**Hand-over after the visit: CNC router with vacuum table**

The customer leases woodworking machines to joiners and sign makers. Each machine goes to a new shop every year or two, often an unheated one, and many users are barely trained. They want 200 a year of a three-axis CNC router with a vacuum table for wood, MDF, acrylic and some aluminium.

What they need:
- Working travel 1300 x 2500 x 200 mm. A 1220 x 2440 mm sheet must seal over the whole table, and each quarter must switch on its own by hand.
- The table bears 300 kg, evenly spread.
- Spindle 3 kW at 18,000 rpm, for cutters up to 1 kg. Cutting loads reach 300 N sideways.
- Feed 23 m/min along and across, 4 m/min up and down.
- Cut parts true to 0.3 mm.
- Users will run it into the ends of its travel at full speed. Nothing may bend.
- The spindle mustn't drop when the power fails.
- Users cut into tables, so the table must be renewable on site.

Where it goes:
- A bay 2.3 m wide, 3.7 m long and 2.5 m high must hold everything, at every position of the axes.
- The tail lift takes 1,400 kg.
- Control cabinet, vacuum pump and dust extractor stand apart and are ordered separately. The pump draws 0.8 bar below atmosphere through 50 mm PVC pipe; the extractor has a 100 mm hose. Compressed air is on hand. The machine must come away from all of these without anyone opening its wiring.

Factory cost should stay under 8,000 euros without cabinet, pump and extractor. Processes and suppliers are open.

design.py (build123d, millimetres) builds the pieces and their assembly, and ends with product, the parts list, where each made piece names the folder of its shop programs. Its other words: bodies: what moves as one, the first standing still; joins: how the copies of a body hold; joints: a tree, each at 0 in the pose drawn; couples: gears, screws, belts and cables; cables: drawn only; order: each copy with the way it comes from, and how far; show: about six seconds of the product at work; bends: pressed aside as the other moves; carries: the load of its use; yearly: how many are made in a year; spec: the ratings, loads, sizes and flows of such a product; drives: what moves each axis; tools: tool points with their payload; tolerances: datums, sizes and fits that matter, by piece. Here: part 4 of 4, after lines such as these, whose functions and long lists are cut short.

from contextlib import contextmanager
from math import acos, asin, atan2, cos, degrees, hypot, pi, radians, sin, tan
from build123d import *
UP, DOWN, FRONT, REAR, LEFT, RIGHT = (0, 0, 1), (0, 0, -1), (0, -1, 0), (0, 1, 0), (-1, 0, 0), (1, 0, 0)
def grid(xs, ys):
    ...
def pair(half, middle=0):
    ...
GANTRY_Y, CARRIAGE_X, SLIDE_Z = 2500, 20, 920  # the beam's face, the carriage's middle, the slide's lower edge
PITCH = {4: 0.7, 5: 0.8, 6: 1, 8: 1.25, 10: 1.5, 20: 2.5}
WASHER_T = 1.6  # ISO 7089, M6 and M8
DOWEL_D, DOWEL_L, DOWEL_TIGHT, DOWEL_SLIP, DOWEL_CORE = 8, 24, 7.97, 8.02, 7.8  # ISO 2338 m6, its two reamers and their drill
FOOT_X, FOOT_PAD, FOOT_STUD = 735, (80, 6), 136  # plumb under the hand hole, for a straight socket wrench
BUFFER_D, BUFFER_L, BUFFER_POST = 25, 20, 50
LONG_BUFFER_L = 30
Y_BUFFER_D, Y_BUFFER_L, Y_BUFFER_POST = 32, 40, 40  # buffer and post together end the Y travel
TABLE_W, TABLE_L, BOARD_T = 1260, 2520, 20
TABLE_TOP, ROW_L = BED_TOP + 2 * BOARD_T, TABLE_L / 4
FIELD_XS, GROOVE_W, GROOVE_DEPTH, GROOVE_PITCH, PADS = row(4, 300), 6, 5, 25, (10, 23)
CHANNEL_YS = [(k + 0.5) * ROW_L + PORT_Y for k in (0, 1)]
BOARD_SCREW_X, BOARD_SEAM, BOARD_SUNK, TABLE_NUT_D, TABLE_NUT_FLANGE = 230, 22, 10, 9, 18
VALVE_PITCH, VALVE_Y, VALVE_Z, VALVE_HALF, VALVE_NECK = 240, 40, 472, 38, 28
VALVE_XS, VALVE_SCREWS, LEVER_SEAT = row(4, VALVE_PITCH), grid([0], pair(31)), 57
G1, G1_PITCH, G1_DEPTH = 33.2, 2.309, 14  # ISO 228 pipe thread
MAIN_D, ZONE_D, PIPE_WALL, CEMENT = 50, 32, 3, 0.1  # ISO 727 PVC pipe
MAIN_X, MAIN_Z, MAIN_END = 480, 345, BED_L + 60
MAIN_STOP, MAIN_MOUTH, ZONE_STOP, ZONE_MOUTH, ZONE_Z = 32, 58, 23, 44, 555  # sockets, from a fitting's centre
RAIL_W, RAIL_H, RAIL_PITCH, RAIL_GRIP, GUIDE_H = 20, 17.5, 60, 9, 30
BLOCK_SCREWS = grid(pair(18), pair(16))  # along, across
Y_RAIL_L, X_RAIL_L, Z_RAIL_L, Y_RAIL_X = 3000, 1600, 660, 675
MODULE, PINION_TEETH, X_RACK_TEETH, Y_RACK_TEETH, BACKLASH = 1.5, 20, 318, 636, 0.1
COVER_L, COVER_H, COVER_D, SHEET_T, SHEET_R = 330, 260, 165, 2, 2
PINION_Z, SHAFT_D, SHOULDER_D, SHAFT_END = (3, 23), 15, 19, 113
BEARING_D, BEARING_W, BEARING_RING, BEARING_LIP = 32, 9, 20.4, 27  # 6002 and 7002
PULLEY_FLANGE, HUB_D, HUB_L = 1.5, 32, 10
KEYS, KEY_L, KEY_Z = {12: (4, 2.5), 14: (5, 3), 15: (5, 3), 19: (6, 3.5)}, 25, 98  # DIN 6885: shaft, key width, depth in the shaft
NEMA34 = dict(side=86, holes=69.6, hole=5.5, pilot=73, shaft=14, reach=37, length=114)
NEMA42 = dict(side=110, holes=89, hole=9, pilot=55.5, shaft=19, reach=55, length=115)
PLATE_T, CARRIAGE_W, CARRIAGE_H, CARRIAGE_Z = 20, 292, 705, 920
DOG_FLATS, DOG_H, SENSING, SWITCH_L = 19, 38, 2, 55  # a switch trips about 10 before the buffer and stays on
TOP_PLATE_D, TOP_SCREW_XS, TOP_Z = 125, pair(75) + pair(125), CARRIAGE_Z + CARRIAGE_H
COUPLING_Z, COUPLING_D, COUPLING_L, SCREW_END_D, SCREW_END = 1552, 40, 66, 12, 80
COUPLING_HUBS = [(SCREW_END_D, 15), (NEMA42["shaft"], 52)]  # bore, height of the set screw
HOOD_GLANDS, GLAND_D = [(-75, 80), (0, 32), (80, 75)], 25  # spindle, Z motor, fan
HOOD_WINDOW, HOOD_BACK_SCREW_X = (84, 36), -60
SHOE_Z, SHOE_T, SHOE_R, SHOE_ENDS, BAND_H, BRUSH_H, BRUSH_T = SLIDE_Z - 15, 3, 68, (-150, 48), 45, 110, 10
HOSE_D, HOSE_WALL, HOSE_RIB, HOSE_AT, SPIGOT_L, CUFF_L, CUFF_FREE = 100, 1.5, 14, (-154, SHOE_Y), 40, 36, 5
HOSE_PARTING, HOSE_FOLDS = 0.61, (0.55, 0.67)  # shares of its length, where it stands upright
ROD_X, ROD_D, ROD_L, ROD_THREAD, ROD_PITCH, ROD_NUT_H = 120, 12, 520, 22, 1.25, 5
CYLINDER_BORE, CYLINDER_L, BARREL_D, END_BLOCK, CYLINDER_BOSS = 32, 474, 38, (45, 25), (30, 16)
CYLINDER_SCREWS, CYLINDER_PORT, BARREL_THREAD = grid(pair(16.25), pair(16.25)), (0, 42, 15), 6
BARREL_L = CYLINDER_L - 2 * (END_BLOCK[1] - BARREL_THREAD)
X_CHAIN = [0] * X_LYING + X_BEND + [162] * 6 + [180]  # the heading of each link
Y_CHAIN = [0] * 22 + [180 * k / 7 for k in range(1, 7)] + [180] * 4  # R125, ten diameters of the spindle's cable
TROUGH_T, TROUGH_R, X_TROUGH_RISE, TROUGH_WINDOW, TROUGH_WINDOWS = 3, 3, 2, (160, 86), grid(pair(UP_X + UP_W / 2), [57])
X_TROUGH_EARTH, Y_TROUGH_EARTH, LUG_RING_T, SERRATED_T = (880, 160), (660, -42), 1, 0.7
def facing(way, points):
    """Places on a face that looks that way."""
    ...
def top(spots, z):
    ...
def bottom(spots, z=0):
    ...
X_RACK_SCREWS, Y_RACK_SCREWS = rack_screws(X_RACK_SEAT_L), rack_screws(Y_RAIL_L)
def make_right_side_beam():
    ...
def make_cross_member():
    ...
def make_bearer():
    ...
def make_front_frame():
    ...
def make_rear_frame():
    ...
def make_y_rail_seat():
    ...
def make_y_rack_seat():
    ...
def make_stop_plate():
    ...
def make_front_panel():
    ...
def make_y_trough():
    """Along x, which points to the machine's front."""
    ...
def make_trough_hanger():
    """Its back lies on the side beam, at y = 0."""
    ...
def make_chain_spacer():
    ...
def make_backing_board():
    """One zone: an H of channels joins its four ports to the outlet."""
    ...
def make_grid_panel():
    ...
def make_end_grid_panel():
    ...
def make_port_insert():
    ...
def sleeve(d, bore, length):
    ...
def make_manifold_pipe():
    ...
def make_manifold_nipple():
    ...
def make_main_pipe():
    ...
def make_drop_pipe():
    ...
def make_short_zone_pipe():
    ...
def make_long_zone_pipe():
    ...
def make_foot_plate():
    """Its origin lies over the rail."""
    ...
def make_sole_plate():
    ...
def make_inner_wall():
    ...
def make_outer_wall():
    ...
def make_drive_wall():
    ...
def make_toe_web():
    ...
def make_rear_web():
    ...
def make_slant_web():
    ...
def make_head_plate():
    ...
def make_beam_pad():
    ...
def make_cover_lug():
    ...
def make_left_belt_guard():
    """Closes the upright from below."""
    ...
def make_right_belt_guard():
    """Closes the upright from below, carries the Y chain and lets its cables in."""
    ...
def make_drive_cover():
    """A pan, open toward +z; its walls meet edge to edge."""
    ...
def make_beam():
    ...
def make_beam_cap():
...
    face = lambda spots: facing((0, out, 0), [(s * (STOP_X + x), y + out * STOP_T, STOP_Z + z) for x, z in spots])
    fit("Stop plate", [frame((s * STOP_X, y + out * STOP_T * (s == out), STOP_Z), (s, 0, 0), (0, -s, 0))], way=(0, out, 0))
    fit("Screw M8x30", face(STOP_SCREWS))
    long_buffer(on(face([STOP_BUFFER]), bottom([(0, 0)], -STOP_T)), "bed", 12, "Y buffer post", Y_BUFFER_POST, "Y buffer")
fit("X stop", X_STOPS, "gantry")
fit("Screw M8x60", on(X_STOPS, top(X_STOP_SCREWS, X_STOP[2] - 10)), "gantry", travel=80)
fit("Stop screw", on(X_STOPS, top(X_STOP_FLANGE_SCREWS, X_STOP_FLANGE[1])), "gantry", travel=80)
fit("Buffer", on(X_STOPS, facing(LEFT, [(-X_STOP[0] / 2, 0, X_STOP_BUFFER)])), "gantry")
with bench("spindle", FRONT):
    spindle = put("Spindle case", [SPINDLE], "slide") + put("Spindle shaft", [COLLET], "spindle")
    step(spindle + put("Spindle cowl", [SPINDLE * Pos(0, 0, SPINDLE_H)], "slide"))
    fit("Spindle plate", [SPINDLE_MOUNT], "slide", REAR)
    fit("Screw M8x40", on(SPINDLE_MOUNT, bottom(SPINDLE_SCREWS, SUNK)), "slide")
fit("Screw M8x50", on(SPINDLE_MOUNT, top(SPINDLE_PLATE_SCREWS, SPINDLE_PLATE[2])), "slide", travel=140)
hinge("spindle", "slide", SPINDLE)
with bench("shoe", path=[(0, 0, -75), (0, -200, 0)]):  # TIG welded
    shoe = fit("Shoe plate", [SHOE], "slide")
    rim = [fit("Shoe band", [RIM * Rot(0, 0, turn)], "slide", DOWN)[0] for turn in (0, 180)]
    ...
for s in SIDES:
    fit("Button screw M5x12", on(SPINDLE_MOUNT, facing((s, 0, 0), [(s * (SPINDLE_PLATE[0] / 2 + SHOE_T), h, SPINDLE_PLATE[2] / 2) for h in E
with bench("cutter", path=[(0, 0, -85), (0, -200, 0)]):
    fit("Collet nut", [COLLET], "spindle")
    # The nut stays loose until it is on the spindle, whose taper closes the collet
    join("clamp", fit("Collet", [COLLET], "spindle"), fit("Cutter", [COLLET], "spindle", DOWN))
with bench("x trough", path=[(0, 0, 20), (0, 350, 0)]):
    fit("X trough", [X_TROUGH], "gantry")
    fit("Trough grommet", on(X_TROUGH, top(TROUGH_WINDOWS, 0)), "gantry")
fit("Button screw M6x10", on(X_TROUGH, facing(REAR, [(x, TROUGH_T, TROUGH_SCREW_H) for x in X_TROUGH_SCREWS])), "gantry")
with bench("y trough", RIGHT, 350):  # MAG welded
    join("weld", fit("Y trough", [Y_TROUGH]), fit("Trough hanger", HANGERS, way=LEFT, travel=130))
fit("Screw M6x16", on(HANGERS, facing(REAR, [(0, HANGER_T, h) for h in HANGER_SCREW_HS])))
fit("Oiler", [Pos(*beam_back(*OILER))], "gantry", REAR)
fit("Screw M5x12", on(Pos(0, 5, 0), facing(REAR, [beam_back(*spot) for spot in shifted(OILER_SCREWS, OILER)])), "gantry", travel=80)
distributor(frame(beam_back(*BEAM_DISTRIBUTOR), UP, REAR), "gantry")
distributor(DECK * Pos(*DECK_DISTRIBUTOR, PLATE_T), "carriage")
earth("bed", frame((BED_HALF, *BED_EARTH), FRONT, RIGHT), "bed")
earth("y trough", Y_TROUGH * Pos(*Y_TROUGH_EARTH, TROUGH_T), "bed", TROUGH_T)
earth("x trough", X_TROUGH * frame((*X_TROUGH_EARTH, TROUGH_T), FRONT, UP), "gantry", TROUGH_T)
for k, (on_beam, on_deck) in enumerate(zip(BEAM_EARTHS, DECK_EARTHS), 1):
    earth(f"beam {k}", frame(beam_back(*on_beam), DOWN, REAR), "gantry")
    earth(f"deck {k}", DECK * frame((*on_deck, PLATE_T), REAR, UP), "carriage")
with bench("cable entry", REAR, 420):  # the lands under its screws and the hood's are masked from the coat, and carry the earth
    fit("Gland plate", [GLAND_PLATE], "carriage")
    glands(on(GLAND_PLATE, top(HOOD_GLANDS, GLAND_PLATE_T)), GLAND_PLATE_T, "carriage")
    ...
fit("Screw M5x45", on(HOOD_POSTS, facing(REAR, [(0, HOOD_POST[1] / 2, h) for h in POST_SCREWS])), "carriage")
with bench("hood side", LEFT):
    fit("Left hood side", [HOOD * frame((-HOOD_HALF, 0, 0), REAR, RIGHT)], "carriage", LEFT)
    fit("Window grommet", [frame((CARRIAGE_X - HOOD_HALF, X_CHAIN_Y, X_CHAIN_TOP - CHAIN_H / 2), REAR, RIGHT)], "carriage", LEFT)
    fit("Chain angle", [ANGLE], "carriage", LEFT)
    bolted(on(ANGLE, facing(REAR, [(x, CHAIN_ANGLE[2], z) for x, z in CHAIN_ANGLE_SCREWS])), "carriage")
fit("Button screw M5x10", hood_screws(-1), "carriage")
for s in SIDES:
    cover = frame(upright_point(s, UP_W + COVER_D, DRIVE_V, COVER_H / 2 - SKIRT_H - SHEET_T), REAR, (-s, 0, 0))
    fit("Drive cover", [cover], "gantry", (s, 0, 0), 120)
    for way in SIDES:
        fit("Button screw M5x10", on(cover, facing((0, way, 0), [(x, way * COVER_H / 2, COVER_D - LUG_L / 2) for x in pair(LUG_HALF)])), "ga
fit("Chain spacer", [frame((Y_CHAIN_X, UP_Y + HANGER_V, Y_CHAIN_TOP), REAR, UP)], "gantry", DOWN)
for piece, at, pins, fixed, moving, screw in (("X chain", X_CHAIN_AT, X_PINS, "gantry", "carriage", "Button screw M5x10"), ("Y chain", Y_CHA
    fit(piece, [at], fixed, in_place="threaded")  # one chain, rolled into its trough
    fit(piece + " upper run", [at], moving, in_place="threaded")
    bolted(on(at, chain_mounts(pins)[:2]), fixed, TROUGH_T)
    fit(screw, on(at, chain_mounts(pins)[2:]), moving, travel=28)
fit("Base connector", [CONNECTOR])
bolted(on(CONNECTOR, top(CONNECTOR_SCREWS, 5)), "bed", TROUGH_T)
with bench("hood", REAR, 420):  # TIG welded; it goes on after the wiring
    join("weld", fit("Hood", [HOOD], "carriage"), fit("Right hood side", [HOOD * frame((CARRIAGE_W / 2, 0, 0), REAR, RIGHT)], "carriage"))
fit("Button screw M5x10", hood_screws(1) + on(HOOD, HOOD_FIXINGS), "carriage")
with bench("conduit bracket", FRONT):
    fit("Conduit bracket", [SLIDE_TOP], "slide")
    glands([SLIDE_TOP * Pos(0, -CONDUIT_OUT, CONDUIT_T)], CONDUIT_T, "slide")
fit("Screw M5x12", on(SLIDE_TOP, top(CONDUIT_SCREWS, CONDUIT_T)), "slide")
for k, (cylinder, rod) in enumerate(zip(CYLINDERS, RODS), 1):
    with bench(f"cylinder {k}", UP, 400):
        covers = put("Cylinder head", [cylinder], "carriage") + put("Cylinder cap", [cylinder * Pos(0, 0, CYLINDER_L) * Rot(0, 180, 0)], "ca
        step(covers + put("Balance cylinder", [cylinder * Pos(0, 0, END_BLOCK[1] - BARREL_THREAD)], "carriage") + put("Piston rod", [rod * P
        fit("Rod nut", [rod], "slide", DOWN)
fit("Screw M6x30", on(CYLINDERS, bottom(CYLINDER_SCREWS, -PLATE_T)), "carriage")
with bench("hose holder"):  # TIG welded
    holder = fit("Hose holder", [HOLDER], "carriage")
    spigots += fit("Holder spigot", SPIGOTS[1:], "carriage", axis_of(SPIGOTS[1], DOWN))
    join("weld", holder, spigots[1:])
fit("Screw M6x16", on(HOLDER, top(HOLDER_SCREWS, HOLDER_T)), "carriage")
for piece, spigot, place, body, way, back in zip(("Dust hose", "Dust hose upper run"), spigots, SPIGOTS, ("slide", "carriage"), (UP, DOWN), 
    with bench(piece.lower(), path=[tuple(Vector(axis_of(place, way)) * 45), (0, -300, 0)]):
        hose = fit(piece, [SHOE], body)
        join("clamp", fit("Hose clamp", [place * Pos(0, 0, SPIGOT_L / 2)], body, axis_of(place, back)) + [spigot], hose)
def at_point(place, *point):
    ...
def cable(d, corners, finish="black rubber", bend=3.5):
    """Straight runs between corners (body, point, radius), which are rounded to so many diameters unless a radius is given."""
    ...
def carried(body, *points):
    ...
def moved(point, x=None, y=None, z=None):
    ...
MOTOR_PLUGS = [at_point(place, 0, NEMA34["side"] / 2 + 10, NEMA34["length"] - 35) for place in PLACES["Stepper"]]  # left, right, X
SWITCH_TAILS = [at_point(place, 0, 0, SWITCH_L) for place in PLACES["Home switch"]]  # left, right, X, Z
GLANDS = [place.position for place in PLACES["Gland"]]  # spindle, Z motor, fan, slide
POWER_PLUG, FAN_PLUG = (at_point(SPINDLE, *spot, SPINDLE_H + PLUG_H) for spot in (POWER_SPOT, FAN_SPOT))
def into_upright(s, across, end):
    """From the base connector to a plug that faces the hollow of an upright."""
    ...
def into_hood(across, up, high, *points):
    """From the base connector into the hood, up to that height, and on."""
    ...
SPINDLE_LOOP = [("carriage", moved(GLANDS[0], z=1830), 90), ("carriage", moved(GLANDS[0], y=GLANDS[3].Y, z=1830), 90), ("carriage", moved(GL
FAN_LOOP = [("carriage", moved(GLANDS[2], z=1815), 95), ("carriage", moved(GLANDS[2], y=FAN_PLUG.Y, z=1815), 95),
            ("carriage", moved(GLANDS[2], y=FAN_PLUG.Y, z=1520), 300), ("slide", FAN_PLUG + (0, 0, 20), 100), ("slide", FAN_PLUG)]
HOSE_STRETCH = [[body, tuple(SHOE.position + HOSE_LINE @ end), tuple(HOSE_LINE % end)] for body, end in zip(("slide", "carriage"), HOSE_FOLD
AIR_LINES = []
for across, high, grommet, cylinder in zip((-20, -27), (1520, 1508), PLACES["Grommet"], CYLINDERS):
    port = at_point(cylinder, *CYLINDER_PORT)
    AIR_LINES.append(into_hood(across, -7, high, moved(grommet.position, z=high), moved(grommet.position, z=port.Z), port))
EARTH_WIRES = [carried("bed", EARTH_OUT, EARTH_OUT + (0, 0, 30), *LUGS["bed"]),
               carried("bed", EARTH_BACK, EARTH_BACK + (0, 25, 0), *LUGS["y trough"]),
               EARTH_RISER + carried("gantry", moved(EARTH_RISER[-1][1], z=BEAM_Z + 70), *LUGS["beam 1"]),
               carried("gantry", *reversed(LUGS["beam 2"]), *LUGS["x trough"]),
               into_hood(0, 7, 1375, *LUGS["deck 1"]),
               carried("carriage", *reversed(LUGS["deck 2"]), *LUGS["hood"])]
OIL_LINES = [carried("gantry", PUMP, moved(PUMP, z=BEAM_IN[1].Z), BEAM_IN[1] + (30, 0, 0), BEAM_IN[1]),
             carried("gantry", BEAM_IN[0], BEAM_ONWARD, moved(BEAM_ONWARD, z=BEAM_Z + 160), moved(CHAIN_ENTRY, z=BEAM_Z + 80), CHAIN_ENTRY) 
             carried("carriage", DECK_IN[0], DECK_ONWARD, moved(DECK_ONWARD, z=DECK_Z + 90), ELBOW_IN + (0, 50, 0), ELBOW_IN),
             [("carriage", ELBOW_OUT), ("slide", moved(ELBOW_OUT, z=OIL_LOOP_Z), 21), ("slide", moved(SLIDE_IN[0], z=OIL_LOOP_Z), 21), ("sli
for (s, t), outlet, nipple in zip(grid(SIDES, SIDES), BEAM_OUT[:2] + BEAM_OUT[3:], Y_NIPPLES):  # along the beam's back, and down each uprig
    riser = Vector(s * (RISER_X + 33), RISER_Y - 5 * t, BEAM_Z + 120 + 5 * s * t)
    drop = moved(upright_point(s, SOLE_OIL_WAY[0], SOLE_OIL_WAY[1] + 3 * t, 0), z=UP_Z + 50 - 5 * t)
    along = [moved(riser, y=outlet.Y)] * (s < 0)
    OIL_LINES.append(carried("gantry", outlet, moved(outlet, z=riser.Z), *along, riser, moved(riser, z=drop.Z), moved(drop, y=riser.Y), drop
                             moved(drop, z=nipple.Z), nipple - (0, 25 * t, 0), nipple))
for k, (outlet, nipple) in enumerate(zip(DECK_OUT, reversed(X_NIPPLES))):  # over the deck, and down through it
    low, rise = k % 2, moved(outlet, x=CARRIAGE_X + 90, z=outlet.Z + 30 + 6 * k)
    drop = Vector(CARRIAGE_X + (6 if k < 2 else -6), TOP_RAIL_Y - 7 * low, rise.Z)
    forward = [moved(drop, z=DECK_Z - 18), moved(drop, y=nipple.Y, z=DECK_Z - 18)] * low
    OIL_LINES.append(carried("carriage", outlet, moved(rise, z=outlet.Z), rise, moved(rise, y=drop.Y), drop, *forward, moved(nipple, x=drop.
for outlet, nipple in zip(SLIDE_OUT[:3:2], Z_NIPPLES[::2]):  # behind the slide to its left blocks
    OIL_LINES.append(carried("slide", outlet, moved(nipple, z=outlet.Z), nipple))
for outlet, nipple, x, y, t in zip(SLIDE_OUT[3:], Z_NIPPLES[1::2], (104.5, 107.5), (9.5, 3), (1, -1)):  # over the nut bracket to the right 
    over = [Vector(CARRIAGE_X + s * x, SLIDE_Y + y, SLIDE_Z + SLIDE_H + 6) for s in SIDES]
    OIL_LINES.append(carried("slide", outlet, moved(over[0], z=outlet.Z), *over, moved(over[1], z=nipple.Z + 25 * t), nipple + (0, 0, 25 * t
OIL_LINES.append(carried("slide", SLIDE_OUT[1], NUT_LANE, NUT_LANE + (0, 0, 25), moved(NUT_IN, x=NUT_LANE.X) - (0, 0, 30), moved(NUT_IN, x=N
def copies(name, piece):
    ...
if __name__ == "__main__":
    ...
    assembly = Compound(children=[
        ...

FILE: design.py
        *copies("Right side beam", make_right_side_beam()),  # Right side beam
        *copies("Cross member", make_cross_member()),  # Cross member
        *copies("Bearer", make_bearer()),  # Bearer
        *copies("Front frame", make_front_frame()),  # Front frame
        *copies("Rear frame", make_rear_frame()),  # Rear frame
        *copies("Stop plate", make_stop_plate()),  # Stop plate
        *copies("Chain angle", make_chain_angle()),  # Chain angle
        *copies("Conduit bracket", make_conduit_bracket()),  # Conduit bracket
        *copies("Y rail seat", make_y_rail_seat()),  # Y rail seat
        *copies("Y rack seat", make_y_rack_seat()),  # Y rack seat
        *copies("Foot plate", make_foot_plate()),  # Foot plate
        *copies("Sole plate", make_sole_plate()),  # Sole plate
        *copies("Drive wall", make_drive_wall()),  # Drive wall
        *copies("Inner wall", make_inner_wall()),  # Inner wall
        *copies("Outer wall", make_outer_wall()),  # Outer wall
        *copies("Toe web", make_toe_web()),  # Toe web
        *copies("Rear web", make_rear_web()),  # Rear web
        *copies("Slant web", make_slant_web()),  # Slant web
        *copies("Head plate", make_head_plate()),  # Head plate
        *copies("Cover lug", make_cover_lug()),  # Cover lug
        *copies("Left belt guard", make_left_belt_guard()),  # Left belt guard
        *copies("Right belt guard", make_right_belt_guard()),  # Right belt guard
        *copies("Beam", make_beam()),  # Beam
        *copies("Beam cap", make_beam_cap()),  # Beam cap
        *copies("Beam pad", make_beam_pad()),  # Beam pad
        *copies("X rail seat", make_x_rail_seat()),  # X rail seat
        *copies("X rack seat", make_x_rack_seat()),  # X rack seat
        *copies("Hose spigot", make_hose_spigot()),  # Hose spigot
        *copies("Bearing cap", make_bearing_cap()),  # Bearing cap
        *copies("Front panel", make_front_panel()),  # Front panel
        *copies("Drive cover", make_drive_cover()),  # Drive cover
        *copies("X trough", make_x_trough()),  # X trough
        *copies("Hood", make_hood()),  # Hood
        *copies("Left hood side", make_left_hood_side()),  # Left hood side
        *copies("Right hood side", make_right_hood_side()),  # Right hood side
        *copies("Shoe plate", make_shoe_plate()),  # Shoe plate
        *copies("Shoe band", make_shoe_band()),  # Shoe band
        *copies("Shoe ear", make_shoe_ear()),  # Shoe ear
        *copies("Y trough", make_y_trough()),  # Y trough
        *copies("Trough hanger", make_trough_hanger()),  # Trough hanger
        *copies("Hose holder", make_hose_holder()),  # Hose holder
        *copies("Carriage plate", make_carriage_plate()),  # Carriage plate
        *copies("Deck", make_deck()),  # Deck
        *copies("Deck pad", make_deck_pad()),  # Deck pad
        *copies("Rail riser", make_rail_riser()),  # Rail riser
        *copies("Cheek", make_cheek()),  # Cheek
        *copies("Top plate", make_top_plate()),  # Top plate
        *copies("Thrust support", make_thrust_support()),  # Thrust support
        *copies("Floating support", make_floating_support()),  # Floating support
        *copies("Buffer post", make_buffer_post()),  # Buffer post
        *copies("Y buffer post", make_y_buffer_post()),  # Y buffer post
        *copies("Slide plate", make_slide_plate()),  # Slide plate
        *copies("Nut bracket", make_nut_bracket()),  # Nut bracket
        *copies("Spindle plate", make_spindle_plate()),  # Spindle plate
        *copies("X stop", make_x_stop()),  # X stop
        *copies("Hood post", make_hood_post()),  # Hood post
        *copies("Gland plate", make_gland_plate()),  # Gland plate
        *copies("Reducer plate", make_reducer_plate()),  # Reducer plate
        *copies("Motor plate", make_motor_plate()),  # Motor plate
        *copies("Jack block", make_jack_block()),  # Jack block
        *copies("Bearing housing", make_bearing_housing()),  # Bearing housing
        *copies("Motor post", make_motor_post()),  # Motor post
        *copies("Chain spacer", make_chain_spacer()),  # Chain spacer
        *copies("Outer spacer", make_outer_spacer()),  # Outer spacer
        *copies("Inner spacer", make_inner_spacer()),  # Inner spacer
        *copies("Pulley spacer", make_pulley_spacer()),  # Pulley spacer
        *copies("End washer", make_end_washer()),  # End washer
        *copies("Home dog", make_home_dog()),  # Home dog
        *copies("Pinion shaft", make_pinion_shaft()),  # Pinion shaft
        *copies("Backing board", make_backing_board()),  # Backing board
        *copies("Grid panel", make_grid_panel()),  # Grid panel
        *copies("End grid panel", make_end_grid_panel()),  # End grid panel
        *copies("Manifold pipe", make_manifold_pipe()),  # Manifold pipe
        *copies("Manifold nipple", make_manifold_nipple()),  # Manifold nipple
        *copies("Main pipe", make_main_pipe()),  # Main pipe
        *copies("Drop pipe", make_drop_pipe()),  # Drop pipe
        *copies("Short zone pipe", make_short_zone_pipe()),  # Short zone pipe
        *copies("Long zone pipe", make_long_zone_pipe()),  # Long zone pipe
        *copies("Port insert", make_port_insert()),  # Port insert
        *copies("Holder spigot", make_holder_spigot()),  # Holder spigot
        *copies("Levelling foot", make_levelling_foot()),  # Levelling foot
        *copies("Buffer", make_buffer(BUFFER_L)),  # Buffer
        *copies("Long buffer", make_buffer(LONG_BUFFER_L)),  # Long buffer
        *copies("Y buffer", make_buffer(Y_BUFFER_L, Y_BUFFER_D)),  # Y buffer
        *copies("Home switch", make_home_switch()),  # Home switch
        *copies("Guide block", make_guide_block()),  # Guide block
        *copies("X rack", make_rack(X_RACK_TEETH, X_RACK_SCREWS)),  # X rack
        *copies("Y rack", make_rack(Y_RACK_TEETH, Y_RACK_SCREWS)),  # Y rack
        *copies("Stepper", make_stepper()),  # Stepper
        *copies("Z stepper", make_z_stepper()),  # Z stepper
        *copies("Large pulley", make_large_pulley()),  # Large pulley
        *copies("Small pulley", make_small_pulley()),  # Small pulley
        *copies("Belt", make_belt()),  # Belt
        *copies("Key", make_key(KEYS[SHAFT_D][0])),  # Key
        *copies("Ball screw key", make_key(KEYS[SCREW_END_D][0])),  # Ball screw key
        *copies("Z motor key", make_key(KEYS[NEMA42["shaft"]][0])),  # Z motor key
        *copies("Ball screw", make_ball_screw()),  # Ball screw
        *copies("Ball nut", make_ball_nut()),  # Ball nut
        *copies("Lock nut", make_lock_nut()),  # Lock nut
        *copies("Coupling", make_coupling()),  # Coupling
        *copies("Spindle case", make_spindle_case()),  # Spindle case
        *copies("Spindle cowl", make_spindle_cowl()),  # Spindle cowl
        *copies("Spindle shaft", make_spindle_shaft()),  # Spindle shaft
        *copies("Collet", make_collet()),  # Collet
        *copies("Collet nut", make_collet_nut()),  # Collet nut
        *copies("Cutter", make_cutter()),  # Cutter
        *copies("Brush", make_brush()),  # Brush
        *copies("Balance cylinder", sleeve(BARREL_D, CYLINDER_BORE + 0.06, BARREL_L)),  # Balance cylinder
        *copies("Cylinder head", make_cylinder_cover(True)),  # Cylinder head
        *copies("Cylinder cap", make_cylinder_cover(False)),  # Cylinder cap
        *copies("Piston rod", make_piston_rod()),  # Piston rod
        *copies("Rod nut", make_nut(10, 16, ROD_NUT_H)),  # Rod nut
        *copies("Dust hose", make_dust_hose(0, HOSE_PARTING)),  # Dust hose
        *copies("Dust hose upper run", make_dust_hose(1, HOSE_PARTING)),  # Dust hose upper run
        *copies("Hose clamp", make_hose_clamp()),  # Hose clamp
        *copies("Valve body", make_valve_body()),  # Valve body
        *copies("Valve ball", make_valve_ball()),  # Valve ball
        *copies("Valve lever", make_valve_lever()),  # Valve lever
        *copies("Valve grip", make_valve_grip()),  # Valve grip
        *copies("Valve elbow", make_valve_elbow()),  # Valve elbow

        *copies("Valve adaptor", make_valve_adaptor()),  # Valve adaptor
        *copies("Tee", make_tee()),  # Tee
        *copies("Manifold plug", make_manifold_plug()),  # Manifold plug
        *copies("Pipe clamp", make_pipe_clamp()),  # Pipe clamp
        *copies("Port plug", make_port_plug()),  # Port plug
        *copies("Hole plug", make_hole_plug()),  # Hole plug
        *copies("Gland", make_gland()),  # Gland
        *copies("Grommet", make_grommet()),  # Grommet
        *copies("Window grommet", make_window_grommet(HOOD_WINDOW, SHEET_T)),  # Window grommet
        *copies("Trough grommet", make_window_grommet(TROUGH_WINDOW, TROUGH_T)),  # Trough grommet
        *copies("Table nut", make_table_nut()),  # Table nut
        *copies("Earth terminal", make_earth_terminal()),  # Earth terminal
        *copies("Earth screw", make_cap_screw(6, 12)),  # Earth screw
        *copies("Serrated washer", sleeve(11, 6.4, SERRATED_T)),  # Serrated washer
        *copies("Stop screw", make_cap_screw(8, 25)),  # Stop screw
        *copies("Washer M6", sleeve(12, 6.4, WASHER_T)),  # Washer M6
        *copies("Washer M8", sleeve(16, 8.4, WASHER_T)),  # Washer M8
        *copies("Base connector", make_base_connector()),  # Base connector
        *copies("Oiler", make_oiler()),  # Oiler
        *copies("Oil distributor", make_oil_distributor()),  # Oil distributor
        *copies("Oil elbow", make_oil_elbow()),  # Oil elbow
        *copies("Jack screw", make_jack_screw()),  # Jack screw
        *copies("Set screw", make_set_screw()),  # Set screw
        *copies("Y rail", make_rail(Y_RAIL_L)),  # Y rail
        *copies("X rail", make_rail(X_RAIL_L)),  # X rail
        *copies("Z rail", make_rail(Z_RAIL_L)),  # Z rail
        *copies("Stepper rotor", make_rotor(NEMA34)),  # Stepper rotor
        *copies("Z stepper rotor", make_rotor(NEMA42)),  # Z stepper rotor
        *copies("X chain", make_chain(X_CHAIN, False)),  # X chain
        *copies("X chain upper run", make_chain(X_CHAIN, True)),  # X chain upper run
        *copies("Y chain", make_chain(Y_CHAIN, False)),  # Y chain
        *copies("Y chain upper run", make_chain(Y_CHAIN, True)),  # Y chain upper run
        *copies("Main elbow", make_elbow(MAIN_D, MAIN_STOP, MAIN_MOUTH)),  # Main elbow
        *copies("Zone elbow", make_elbow(ZONE_D, ZONE_STOP, ZONE_MOUTH)),  # Zone elbow
        *copies("Dowel", make_pin(DOWEL_D, 0, DOWEL_L)),  # Dowel
        *copies("Post stud", make_pin(6, -20, 0)),  # Post stud
        *copies("Valve screw", make_button_screw(5, 10)),  # Valve screw
        *copies("Nut M5", make_locking_nut()),  # Nut M5
        *copies("Nut M6", make_nut(6, 10, 5.2)),  # Nut M6
        *copies("Lever nut", make_nut(8, 13, 6.8)),  # Lever nut
        *copies("Switch nut", make_nut(12, 18, 6)),  # Switch nut
        *copies("Foot nut", make_nut(20, 30, 10)),  # Foot nut
        *copies("Gland nut", make_nut(GLAND_D, 32, 6)),  # Gland nut
        *copies("Ball bearing inner ring", sleeve(BEARING_RING, SHAFT_D, BEARING_W)),  # Ball bearing inner ring
        *copies("Ball bearing outer ring", sleeve(BEARING_D, BEARING_RING + 0.04, BEARING_W)),  # Ball bearing outer ring
        *copies("Thrust bearing inner ring", sleeve(BEARING_RING, SHAFT_D, BEARING_W)),  # Thrust bearing inner ring
        *copies("Thrust bearing outer ring", sleeve(BEARING_D, BEARING_RING + 0.04, BEARING_W)),  # Thrust bearing outer ring
        *copies("Button screw M5x10", make_button_screw(5, 10)),  # Button screw M5x10
        *copies("Button screw M5x12", make_button_screw(5, 12)),  # Button screw M5x12
        *copies("Button screw M6x10", make_button_screw(6, 10)),  # Button screw M6x10
        *copies("Screw M4x20", make_cap_screw(4, 20)),  # Screw M4x20
        *copies("Screw M5x12", make_cap_screw(5, 12)),  # Screw M5x12
        *copies("Screw M5x16", make_cap_screw(5, 16)),  # Screw M5x16
        *copies("Screw M5x25", make_cap_screw(5, 25)),  # Screw M5x25
        *copies("Screw M5x45", make_cap_screw(5, 45)),  # Screw M5x45
        *copies("Screw M6x16", make_cap_screw(6, 16)),  # Screw M6x16
        *copies("Screw M6x20", make_cap_screw(6, 20)),  # Screw M6x20
        *copies("Screw M6x25", make_cap_screw(6, 25)),  # Screw M6x25
        *copies("Screw M6x30", make_cap_screw(6, 30)),  # Screw M6x30
        *copies("Screw M6x60", make_cap_screw(6, 60)),  # Screw M6x60
        *copies("Screw M8x25", make_cap_screw(8, 25)),  # Screw M8x25
        *copies("Screw M8x30", make_cap_screw(8, 30)),  # Screw M8x30
        *copies("Screw M8x35", make_cap_screw(8, 35)),  # Screw M8x35
        *copies("Screw M8x40", make_cap_screw(8, 40)),  # Screw M8x40
        *copies("Screw M8x50", make_cap_screw(8, 50)),  # Screw M8x50
        *copies("Screw M8x55", make_cap_screw(8, 55)),  # Screw M8x55
        *copies("Screw M8x60", make_cap_screw(8, 60)),  # Screw M8x60
        *copies("Screw M10x25", make_cap_screw(10, 25)),  # Screw M10x25
        *copies("Screw M10x35", make_cap_screw(10, 35)),  # Screw M10x35
    ])

STEEL, SHEET, ALUMINIUM = "mild steel S235", "steel DC01", "aluminium 6061-T6"
RED, BLACK, GREY = "#e60014 paint", "#0c0c12 paint", "#76818a plastic"
MADE = {
    (STEEL, BLACK): ["Leg face", "Leg flank", "Leg top", "Leg sole", "Left side beam", "Right side beam", "Cross member", "Bearer", "Front frame",
        "Rear frame", "Chain angle", "Conduit bracket", "Trough hanger"],
    ("structural steel S355", BLACK): ["Stop plate"],
    (STEEL, "steel"): ["Y rail seat", "Y rack seat"],
    (STEEL, RED): ["Foot plate", "Sole plate", "Drive wall", "Inner wall", "Outer wall", "Toe web", "Rear web", "Slant web", "Head plate",
        "Cover lug", "Left belt guard", "Right belt guard", "Beam", "Beam cap", "Beam pad", "X rail seat", "X rack seat", "Hose spigot", "Gland plate"],
    (STEEL, "zinc steel"): ["Holder spigot", "Bearing cap"],
    (SHEET, RED): ["Front panel", "Drive cover", "X trough", "Hood", "Left hood side", "Right hood side", "Shoe plate", "Shoe band", "Shoe ear"],
    (SHEET, BLACK): ["Y trough"],
    (SHEET, "zinc steel"): ["Hose holder"],
    (ALUMINIUM, BLACK): ["Carriage plate", "Deck", "Deck pad", "Rail riser", "Cheek", "Top plate", "Thrust support", "Floating support", "Buffer post", "Y buffer post", "Slide plate", "Nut bracket",
        "Spindle plate", "X stop"],
    (ALUMINIUM, "aluminium"): ["Reducer plate", "Motor plate", "Jack block", "Bearing housing", "Motor post", "Hood post", "Chain spacer"],
    ("free-cutting steel 11SMnPb30", "blackened steel"): ["Outer spacer", "Inner spacer", "Pulley spacer", "End washer", "Home dog"],
    ("alloy steel 42CrMo4", "steel"): ["Pinion shaft"],
    ("PVC", GREY): ["Backing board", "Grid panel", "End grid panel", "Manifold pipe", "Manifold nipple", "Main pipe", "Drop pipe", "Short zone pipe", "Long zone pipe"],
    ("PVC", "white plastic"): ["Port insert"],
}


def threads(places, d, depth, pitch=None, male=False):
    return [{"male": male, "d": d, "pitch": pitch or PITCH[d], "from": tuple(place.position), "to": tuple(at_point(place, 0, 0, -depth))} for place in places]


def bought(name, material, finish, grams=None, threaded=None):
    return {key: value for key, value in dict(bought=name, material=material, finish=finish, grams=grams, threads=threaded).items() if value}


STEPPER, Z_STEPPER = "stepper motor NEMA 34, 8.5 N m, 70 V 6 A", "stepper motor NEMA 42, 12 N m, 70 V 6 A, with 24 V power-off brake"
MOTOR_SPINDLE, BALL_VALVE = "air-cooled spindle motor 3 kW 220 V 10 A 18000 rpm ER25, with fan and thermal protector", "brass ball valve G1 with panel flange"
BALL_SCREW, LEVER, THRUST = "ball screw SFU2505 C5 with nut, ends machined", "valve lever with vinyl grip", "angular contact ball bearing 7002 2RS"
AIR_CYLINDER = "pneumatic cylinder ISO 15552, bore 32, stroke 380, rod extended by 100, with fitting and breather"
BOUGHT = {
    **{name: {"bought": "ISO4762 " + name.split()[-1], "finish": "blackened steel"} for name in PLACES if name.startswith("Screw M")},
    **{name: {"bought": "ISO7380 " + name.split()[-1], "finish": "blackened steel"} for name in PLACES if name.startswith("Button screw")},
    "Valve screw": {"bought": "ISO7380 M5x10", "finish": "zinc steel"}, "Jack screw": {"bought": "ISO4017 M6x40"}, "Set screw": {"bought": "ISO4026 M5x10"},
    "Dowel": {"bought": "ISO2338 8x24"}, "Post stud": {"bought": "ROD M6x20"}, "Stop screw": {"bought": "ISO4762 M8x25", "finish": "zinc steel"},
    "Nut M5": {"bought": "ISO7040 M5"}, "Nut M6": {"bought": "ISO4032 M6"}, "Rod nut": {"bought": "ISO4035 M10x1.25"},
    "Lever nut": {"bought": "ISO4032 M8", "finish": "brass"}, "Switch nut": {"bought": "ISO4035 M12x1"}, "Foot nut": {"bought": "ISO4035 M20"},
    "Ball bearing inner ring": {"bought": "BEARING 6002"}, "Ball bearing outer ring": {"bought": "BEARING 6002"},
    "Thrust bearing inner ring": bought(THRUST, "steel", "steel", 10), "Thrust bearing outer ring": bought(THRUST, "steel", "steel", 21),
    **{name: bought(f"parallel key DIN 6885 A {w}x{w}x{KEY_L}", "steel", "steel") for name, w in (("Ball screw key", 4), ("Key", 5), ("Z motor key", 6))},
    "Balance cylinder": bought(AIR_CYLINDER, ALUMINIUM, "aluminium", None, threads([Pos(0, 0, BARREL_L), Rot(180, 0, 0)], BARREL_D, BARREL_THREAD, 1, True)),
    **{name: bought(AIR_CYLINDER, ALUMINIUM, BLACK, None, threads(bottom(CYLINDER_SCREWS), 6, 16) + threads([Pos(0, 0, END_BLOCK[1])], BARREL_D, BARREL_THREAD, 1))
       for name in ("Cylinder head", "Cylinder cap")},
    "Piston rod": bought(AIR_CYLINDER, "steel", "chrome", 520, threads([Pos()], 10, ROD_THREAD, ROD_PITCH, True)),
    "Levelling foot": bought("levelling foot M20 x 130 with hexagon top and 80 mm pad", "steel", "zinc steel", None, threads([Pos(0, 0, FOOT_STUD)], 20, FOOT_STUD - FOOT_PAD[1], male=True)),
    "Buffer": bought("polyurethane buffer 25 x 20, 90 Shore A, with M6 stud", "TPU", "black rubber", 20, threads([Pos()], 6, 8, male=True)),
    "Long buffer": bought("polyurethane buffer 25 x 30, 90 Shore A, with M6 stud", "TPU", "black rubber", 26, threads([Pos()], 6, 8, male=True)),
    "Y buffer": bought("polyurethane buffer 32 x 40, 90 Shore A, with M6 stud", "TPU", "black rubber", 47, threads([Pos()], 6, 8, male=True)),
    "Home switch": bought("inductive proximity sensor M12, 24 V, 4 mm", "brass", "chrome", 30, threads([Pos(0, 0, SWITCH_L - 5)], 12, SWITCH_L - 5, 1, True)),
    **{f"{axis} rail": bought(f"linear guide rail HGR20 x {length}", "bearing steel 100Cr6", "steel") for axis, length in zip("XYZ", (X_RAIL_L, Y_RAIL_L, Z_RAIL_L))},
    "Guide block": bought("linear guide block HGH20CA, recirculating balls", "bearing steel 100Cr6", "steel", 300, threads(top(BLOCK_SCREWS, GUIDE_H), 5, 6.5)),
    "X rack": bought("gear rack module 1.5, 20 x 20 x 1500, hardened teeth", "steel C45", "steel"),
    "Y rack": bought("gear rack module 1.5, 20 x 20 x 3000, hardened teeth", "steel C45", "steel"),
    "Stepper": bought(STEPPER, "steel", "black paint", 2500), "Stepper rotor": bought(STEPPER, "steel", "steel", 1200),
    "Z stepper": bought(Z_STEPPER, "steel", "#2c2c30 paint", 4700), "Z stepper rotor": bought(Z_STEPPER, "steel", "steel", 2000),
    "Large pulley": bought("timing pulley HTD 5M-25, 60 teeth, bore 15 with keyway", "steel C45", "blackened steel"),
    "Small pulley": bought("timing pulley HTD 5M-25, 20 teeth, bore 14 with keyway, flanged", "steel C45", "blackened steel", None, threads(hub_screws(HUB_D / 2, HUB_D / 2), 5, 9)),
    "Belt": bought("high-torque timing belt HTD 425-5M-25, glass cord, 650 N working pull", "rubber CR", "black rubber", 43),
    "Ball screw": bought(BALL_SCREW, "steel", "steel", None, threads([Pos(0, 0, 36)], SHAFT_D, 20, 1, True)), "Ball nut": bought(BALL_SCREW, "steel", "steel"),
    "Lock nut": bought("self-locking bearing lock nut M15x1", "steel", "blackened steel", None, threads([Pos(0, 0, 16)], SHAFT_D, 16, 1)),
    "Coupling": bought("jaw coupling D40 L66, bores 12 and 19 with keyways", ALUMINIUM, "aluminium", None,
                       [t for bore, z in COUPLING_HUBS for t in threads(facing(RIGHT, [(COUPLING_D / 2, 0, z)]), 5, (COUPLING_D - bore) / 2)]),
    "Spindle case": bought(MOTOR_SPINDLE, ALUMINIUM, "aluminium", 4400, threads(SPINDLE_THREADS, 8, 16)),
    "Spindle shaft": bought(MOTOR_SPINDLE, "steel", "steel", 2200, threads([Pos(0, 0, 24)], 32, 17, 1.5, True)),
    "Spindle cowl": bought(MOTOR_SPINDLE, "PA6-GF30", "black plastic", 400),
    "Collet": bought("collet ER25, 12 mm", "spring steel", "steel"),
    "Collet nut": bought("collet nut ER25 M32x1.5", "steel", "blackened steel", None, threads([Pos(0, 0, 20)], 32, 15, 1.5)),
    "Cutter": bought("carbide-tipped router bit 12 mm, two flutes", "steel", "steel"),
    "Brush": bought("nylon strip brush skirt, 110 high, with tapped back", "PA6", "black plastic", 220, threads(brush_screws(SHOE_R - SHEET_T), 5, BRUSH_T)),
    **{f"Dust hose{run}": bought("milky polyurethane spiral hose, 100 mm", "TPU", "#f2f0e6 plastic") for run in ("", " upper run")},
    "Hose clamp": bought("worm-drive hose clip 90-110", "stainless steel 304", "chrome"),
    **{f"{axis} chain{half}": bought(f"energy chain 35 x 86, pitch 56, {len(links)} links, with shelf and separators, ends with tie combs", "PA6-GF30", "black plastic")
       for axis, links in zip("XY", (X_CHAIN, Y_CHAIN)) for half in ("", " upper run")},
    "Valve body": bought(BALL_VALVE, "brass", "brass", 520, threads(VALVE_ENDS, G1, G1_DEPTH + 2, G1_PITCH) + threads(top(VALVE_SCREWS, VALVE_Y), 5, 8)),
    "Valve ball": bought(BALL_VALVE, "brass", "brass", 140, threads([Pos(0, 0, LEVER_SEAT + 11)], 8, 8, male=True)),
    "Valve lever": bought(LEVER, "steel", "zinc steel", 28), "Valve grip": bought(LEVER, "PVC", "#1c4a9c plastic", 22),
    "Valve elbow": bought("PVC elbow 32 x G1 male", "PVC", GREY, None, threads([Pos(0, 0, VALVE_RISE + G1_DEPTH)], G1, G1_DEPTH, G1_PITCH, True)),
    "Valve adaptor": bought("PVC adaptor 32 x G1 male", "PVC", GREY, None, threads([Pos(0, 0, G1_DEPTH)], G1, G1_DEPTH, G1_PITCH, True)),
    "Tee": bought("PVC reducing tee 50 x 32", "PVC", GREY), "Manifold plug": bought("PVC end plug 50", "PVC", GREY),
    "Main elbow": bought("PVC elbow 50", "PVC", GREY), "Zone elbow": bought("PVC elbow 32", "PVC", GREY),
    "Pipe clamp": bought("pipe clip 50", "PP", "black plastic"), "Port plug": bought("vacuum port plug 28 with pull rib", "rubber", "black rubber"),
    "Hole plug": bought("blanking plug for a 19 mm hole", "rubber EPDM", "black rubber"), "Trough grommet": bought("grommet strip for 3 mm sheet", "rubber EPDM", "black rubber"),
    "Gland": bought("cable and conduit gland M25x1.5", "PA6", "black plastic", None, threads([Pos()], GLAND_D, 12, 1.5, True)),
    "Grommet": bought("grommet 6 for an 11 mm hole", "rubber NBR", "black rubber"), "Window grommet": bought("grommet strip for 2 mm sheet", "rubber EPDM", "black rubber"),
    "Table nut": bought("flanged knurled insert nut M6 x 12", "brass", "brass", None, threads([Pos(0, 0, 2)], 6, BOARD_T - BOARD_SUNK + 2)),
    "Earth terminal": bought("crimp ring terminal M6, 6 mm2", "copper", "zinc steel"), "Earth screw": {"bought": "ISO4762 M6x12", "finish": "zinc steel"},
    "Serrated washer": bought("serrated lock washer DIN 6798 A 6.4", "spring steel", "zinc steel"),
    "Washer M6": {"bought": "ISO7089 M6"}, "Washer M8": {"bought": "ISO7089 M8"},
    "Gland nut": bought("lock nut M25x1.5", "PA6", "black plastic", None, threads([Pos(0, 0, 6)], GLAND_D, 6, 1.5)),
    "Base connector": bought("heavy-duty connector, 40 poles + earth, 500 V 16 A, with two air contacts, in a box with cable entry frame", ALUMINIUM, "grey paint", 700),
    "Oiler": bought("hand oil pump 0.35 l", ALUMINIUM, "aluminium", 600), "Oil distributor": bought("oil distributor, five metered outlets", "brass", "brass"),
    "Oil elbow": bought("bulkhead elbow M8 for 4 mm oil tube", "brass", "chrome", None, threads([Pos()], 8, PLATE_T, male=True)),
}
VACUUM_IN = (MAIN_X, MAIN_END - 5, MAIN_Z)

product = {
    "name": "CNC router HM-1325 with vacuum table",
    "yearly": 200,
    "pieces": {**{name: {"folder": name.lower().replace(" ", "_"), "material": material, "finish": finish} for (material, finish), names in MADE.items() for name in names},
               **BOUGHT},
    "bodies": BODIES,
    "joins": JOINS,
    # The dowel holes in the edges of deck and carriage plate are drilled and reamed through the plate that is screwed on; the three stay a set.
    "tolerances": {"together": [["Carriage plate", "Deck"], ["Top plate", "Carriage plate"], ["Beam pad", "Head plate"]]},
    "joints": JOINTS,
    "couples": COUPLES,
    "bends": [["Dust hose-1", "Dust hose upper run-1"]],  # the soft hose is gathered as the slide rises
    # A rack drive gives 8.5 N m x 3 / 15 mm x 0.9 = 1500 N at standstill and half of it running; Y has one on each side.
    # Y names its left motor, and is rated for both, which get the same steps
    # The Z driver's current is set to 5.5 N m, which the 5 mm lead turns into 6000 N.
    # The two balance cylinders pull 2 x 691 mm2 x 1.8 bar = 250 N, the slide's weight.
    "drives": [{"joint": "y", "by": y_motors[0], "rated": 1500, "peak": 3000, "speed": 383},
               {"joint": "x", "by": x_motor, "rated": 750, "peak": 1500, "speed": 383},
               {"joint": "z", "by": z_motor, "rated": 3000, "peak": 6000, "speed": 67, "brake": True},
               {"joint": "spindle", "by": spindle, "rated": 1.6, "peak": 2.4, "speed": 108000}],
    "tools": [{"on": "Cutter-1", "at": TOOL_POINT, "payload_kg": 1}],

    # The cabinet stands apart; all cables end at the base connector.
    #   70 V DC, 20 A, from the cabinet's transformer: four 6 A stepper drivers -> Y left, Y right and X motors (4 x 1.5 mm2, d 9), Z motor (d 10)
    #   220 V three-phase, 10 A, 300 Hz, from the inverter -> spindle (4 x 2.5 mm2 with earth, shielded, d 12)
    #   24 V DC, 4 A, from the control supply: brake relay -> Z brake (a pair in the Z motor's cable); fan relay -> spindle fan (d 9);
    #       inverter enable <- the spindle's thermal protector (a pair in the fan's cable);
    #       controller inputs 1 to 4 <- Y left, Y right, X and Z home switches (3 x 0.25 mm2, d 4)
    #   Air, 1.8 bar, from a relieving regulator at the cabinet -> the lower port of each balance cylinder (tube d 6)
    #   Earth: a 6 mm2 wire (d 5) each to the bed, the gantry, the carriage, both troughs and the hood; the spindle's cable earths the slide.
    #   Each rail has its own breaker in the cabinet. All cables are chain grade, for a moving radius of 7.5 diameters.
    #   The emergency stops, on the cabinet and on its hand pendant, work a safety relay (stop category 1, EN 60204-1): the steppers
    #   ramp down, the Z brake falls in, and the inverter brakes the spindle into its resistor in 3 s (950 J, 0.33 N m).
    #   After 4 s the relay's delayed contacts drop the contactor of the 70 V rail and the inverter.
    "cables": [cable(9, into_upright(-1, -25, MOTOR_PLUGS[0])),
               cable(9, into_upright(1, 24, MOTOR_PLUGS[1])),
               cable(9, into_hood(-12, -7, None, MOTOR_PLUGS[2] - (0, 0, 50), MOTOR_PLUGS[2])),
               cable(10, into_hood(12, -7, 1555, moved(GLANDS[1], z=1555), moved(GLANDS[1], z=TOP_Z + PLATE_T + NEMA42["length"] - 35))),
               cable(12, into_hood(0, -7, 1535, moved(GLANDS[0], z=1535)) + SPINDLE_LOOP + carried("slide", POWER_PLUG)),
               cable(9, into_hood(24, -7, 1575, moved(GLANDS[2], z=1575)) + FAN_LOOP),
               cable(4, into_upright(-1, -12, SWITCH_TAILS[0])),
               cable(4, into_upright(1, 12, SWITCH_TAILS[1])),
               cable(4, into_hood(-18, 7, 1385, moved(SWITCH_TAILS[2], z=1385), SWITCH_TAILS[2])),
               cable(4, into_hood(6, 7, 1410, (CARRIAGE_X - 100, GANTRY_Y + 10, 1410), moved(SWITCH_TAILS[3], y=GANTRY_Y + 10), SWITCH_TAILS[3])),
               cable(24, carried("carriage", GLANDS[0] + (0, 0, 32)) + SPINDLE_LOOP + carried("slide", GLANDS[3] + (0, 0, 32))),  # conduits over both loops
               cable(16, carried("carriage", GLANDS[2] + (0, 0, 32)) + FAN_LOOP),
               {"d": HOSE_D, "finish": BOUGHT["Dust hose"]["finish"], "through": HOSE_STRETCH},
               *[cable(5, wire, "green plastic") for wire in EARTH_WIRES],
               *[cable(6, line, "black plastic") for line in AIR_LINES],
               *[cable(4, line, "black plastic", 3) for line in OIL_LINES]],
    "order": BENCHES[0],
    "show": [{"move": {"valve 1": 90, "valve 4": 90, "y": -1300, "x": -450, "z": 60}, "seconds": 3.5},
             {"move": {"z": -80, "spindle": -1440}, "seconds": 2.2},
             {"move": {"x": 400, "spindle": -3600}, "seconds": 2.4},
             {"move": {"y": -1700, "x": 100, "spindle": -5040}, "seconds": 1.4},
             {"move": {"z": 0, "spindle": -5760}, "seconds": 1.3}],
    "carries": [{"on": [f"{piece}-{k}" for piece, k in grid(("Grid panel", "End grid panel"), (1, 2))], "newtons": 3000}],
    "spec": {"grams": 1100000,
             "size": [2030, 3150, 2220],
             "loads": [{"on": "Cutter-1", "newtons": 300, "way": RIGHT, "at": TOOL_POINT}],
             "flows": [{"of": "air", "bar": -0.8, "in": (x, y, TABLE_TOP - GROOVE_DEPTH), "out": VACUUM_IN, "bore": 10,
                        "open": {f"valve {k}": 90, **PLUGS_OUT}, "shut": {f"valve {k}": 0, **PLUGS_OUT}}
                       for k, (x, y) in zip((1, 2, 4, 3), grid(pair(FIELD_XS[3]), (CHANNEL_YS[0], TABLE_L - CHANNEL_YS[0])))]},
}
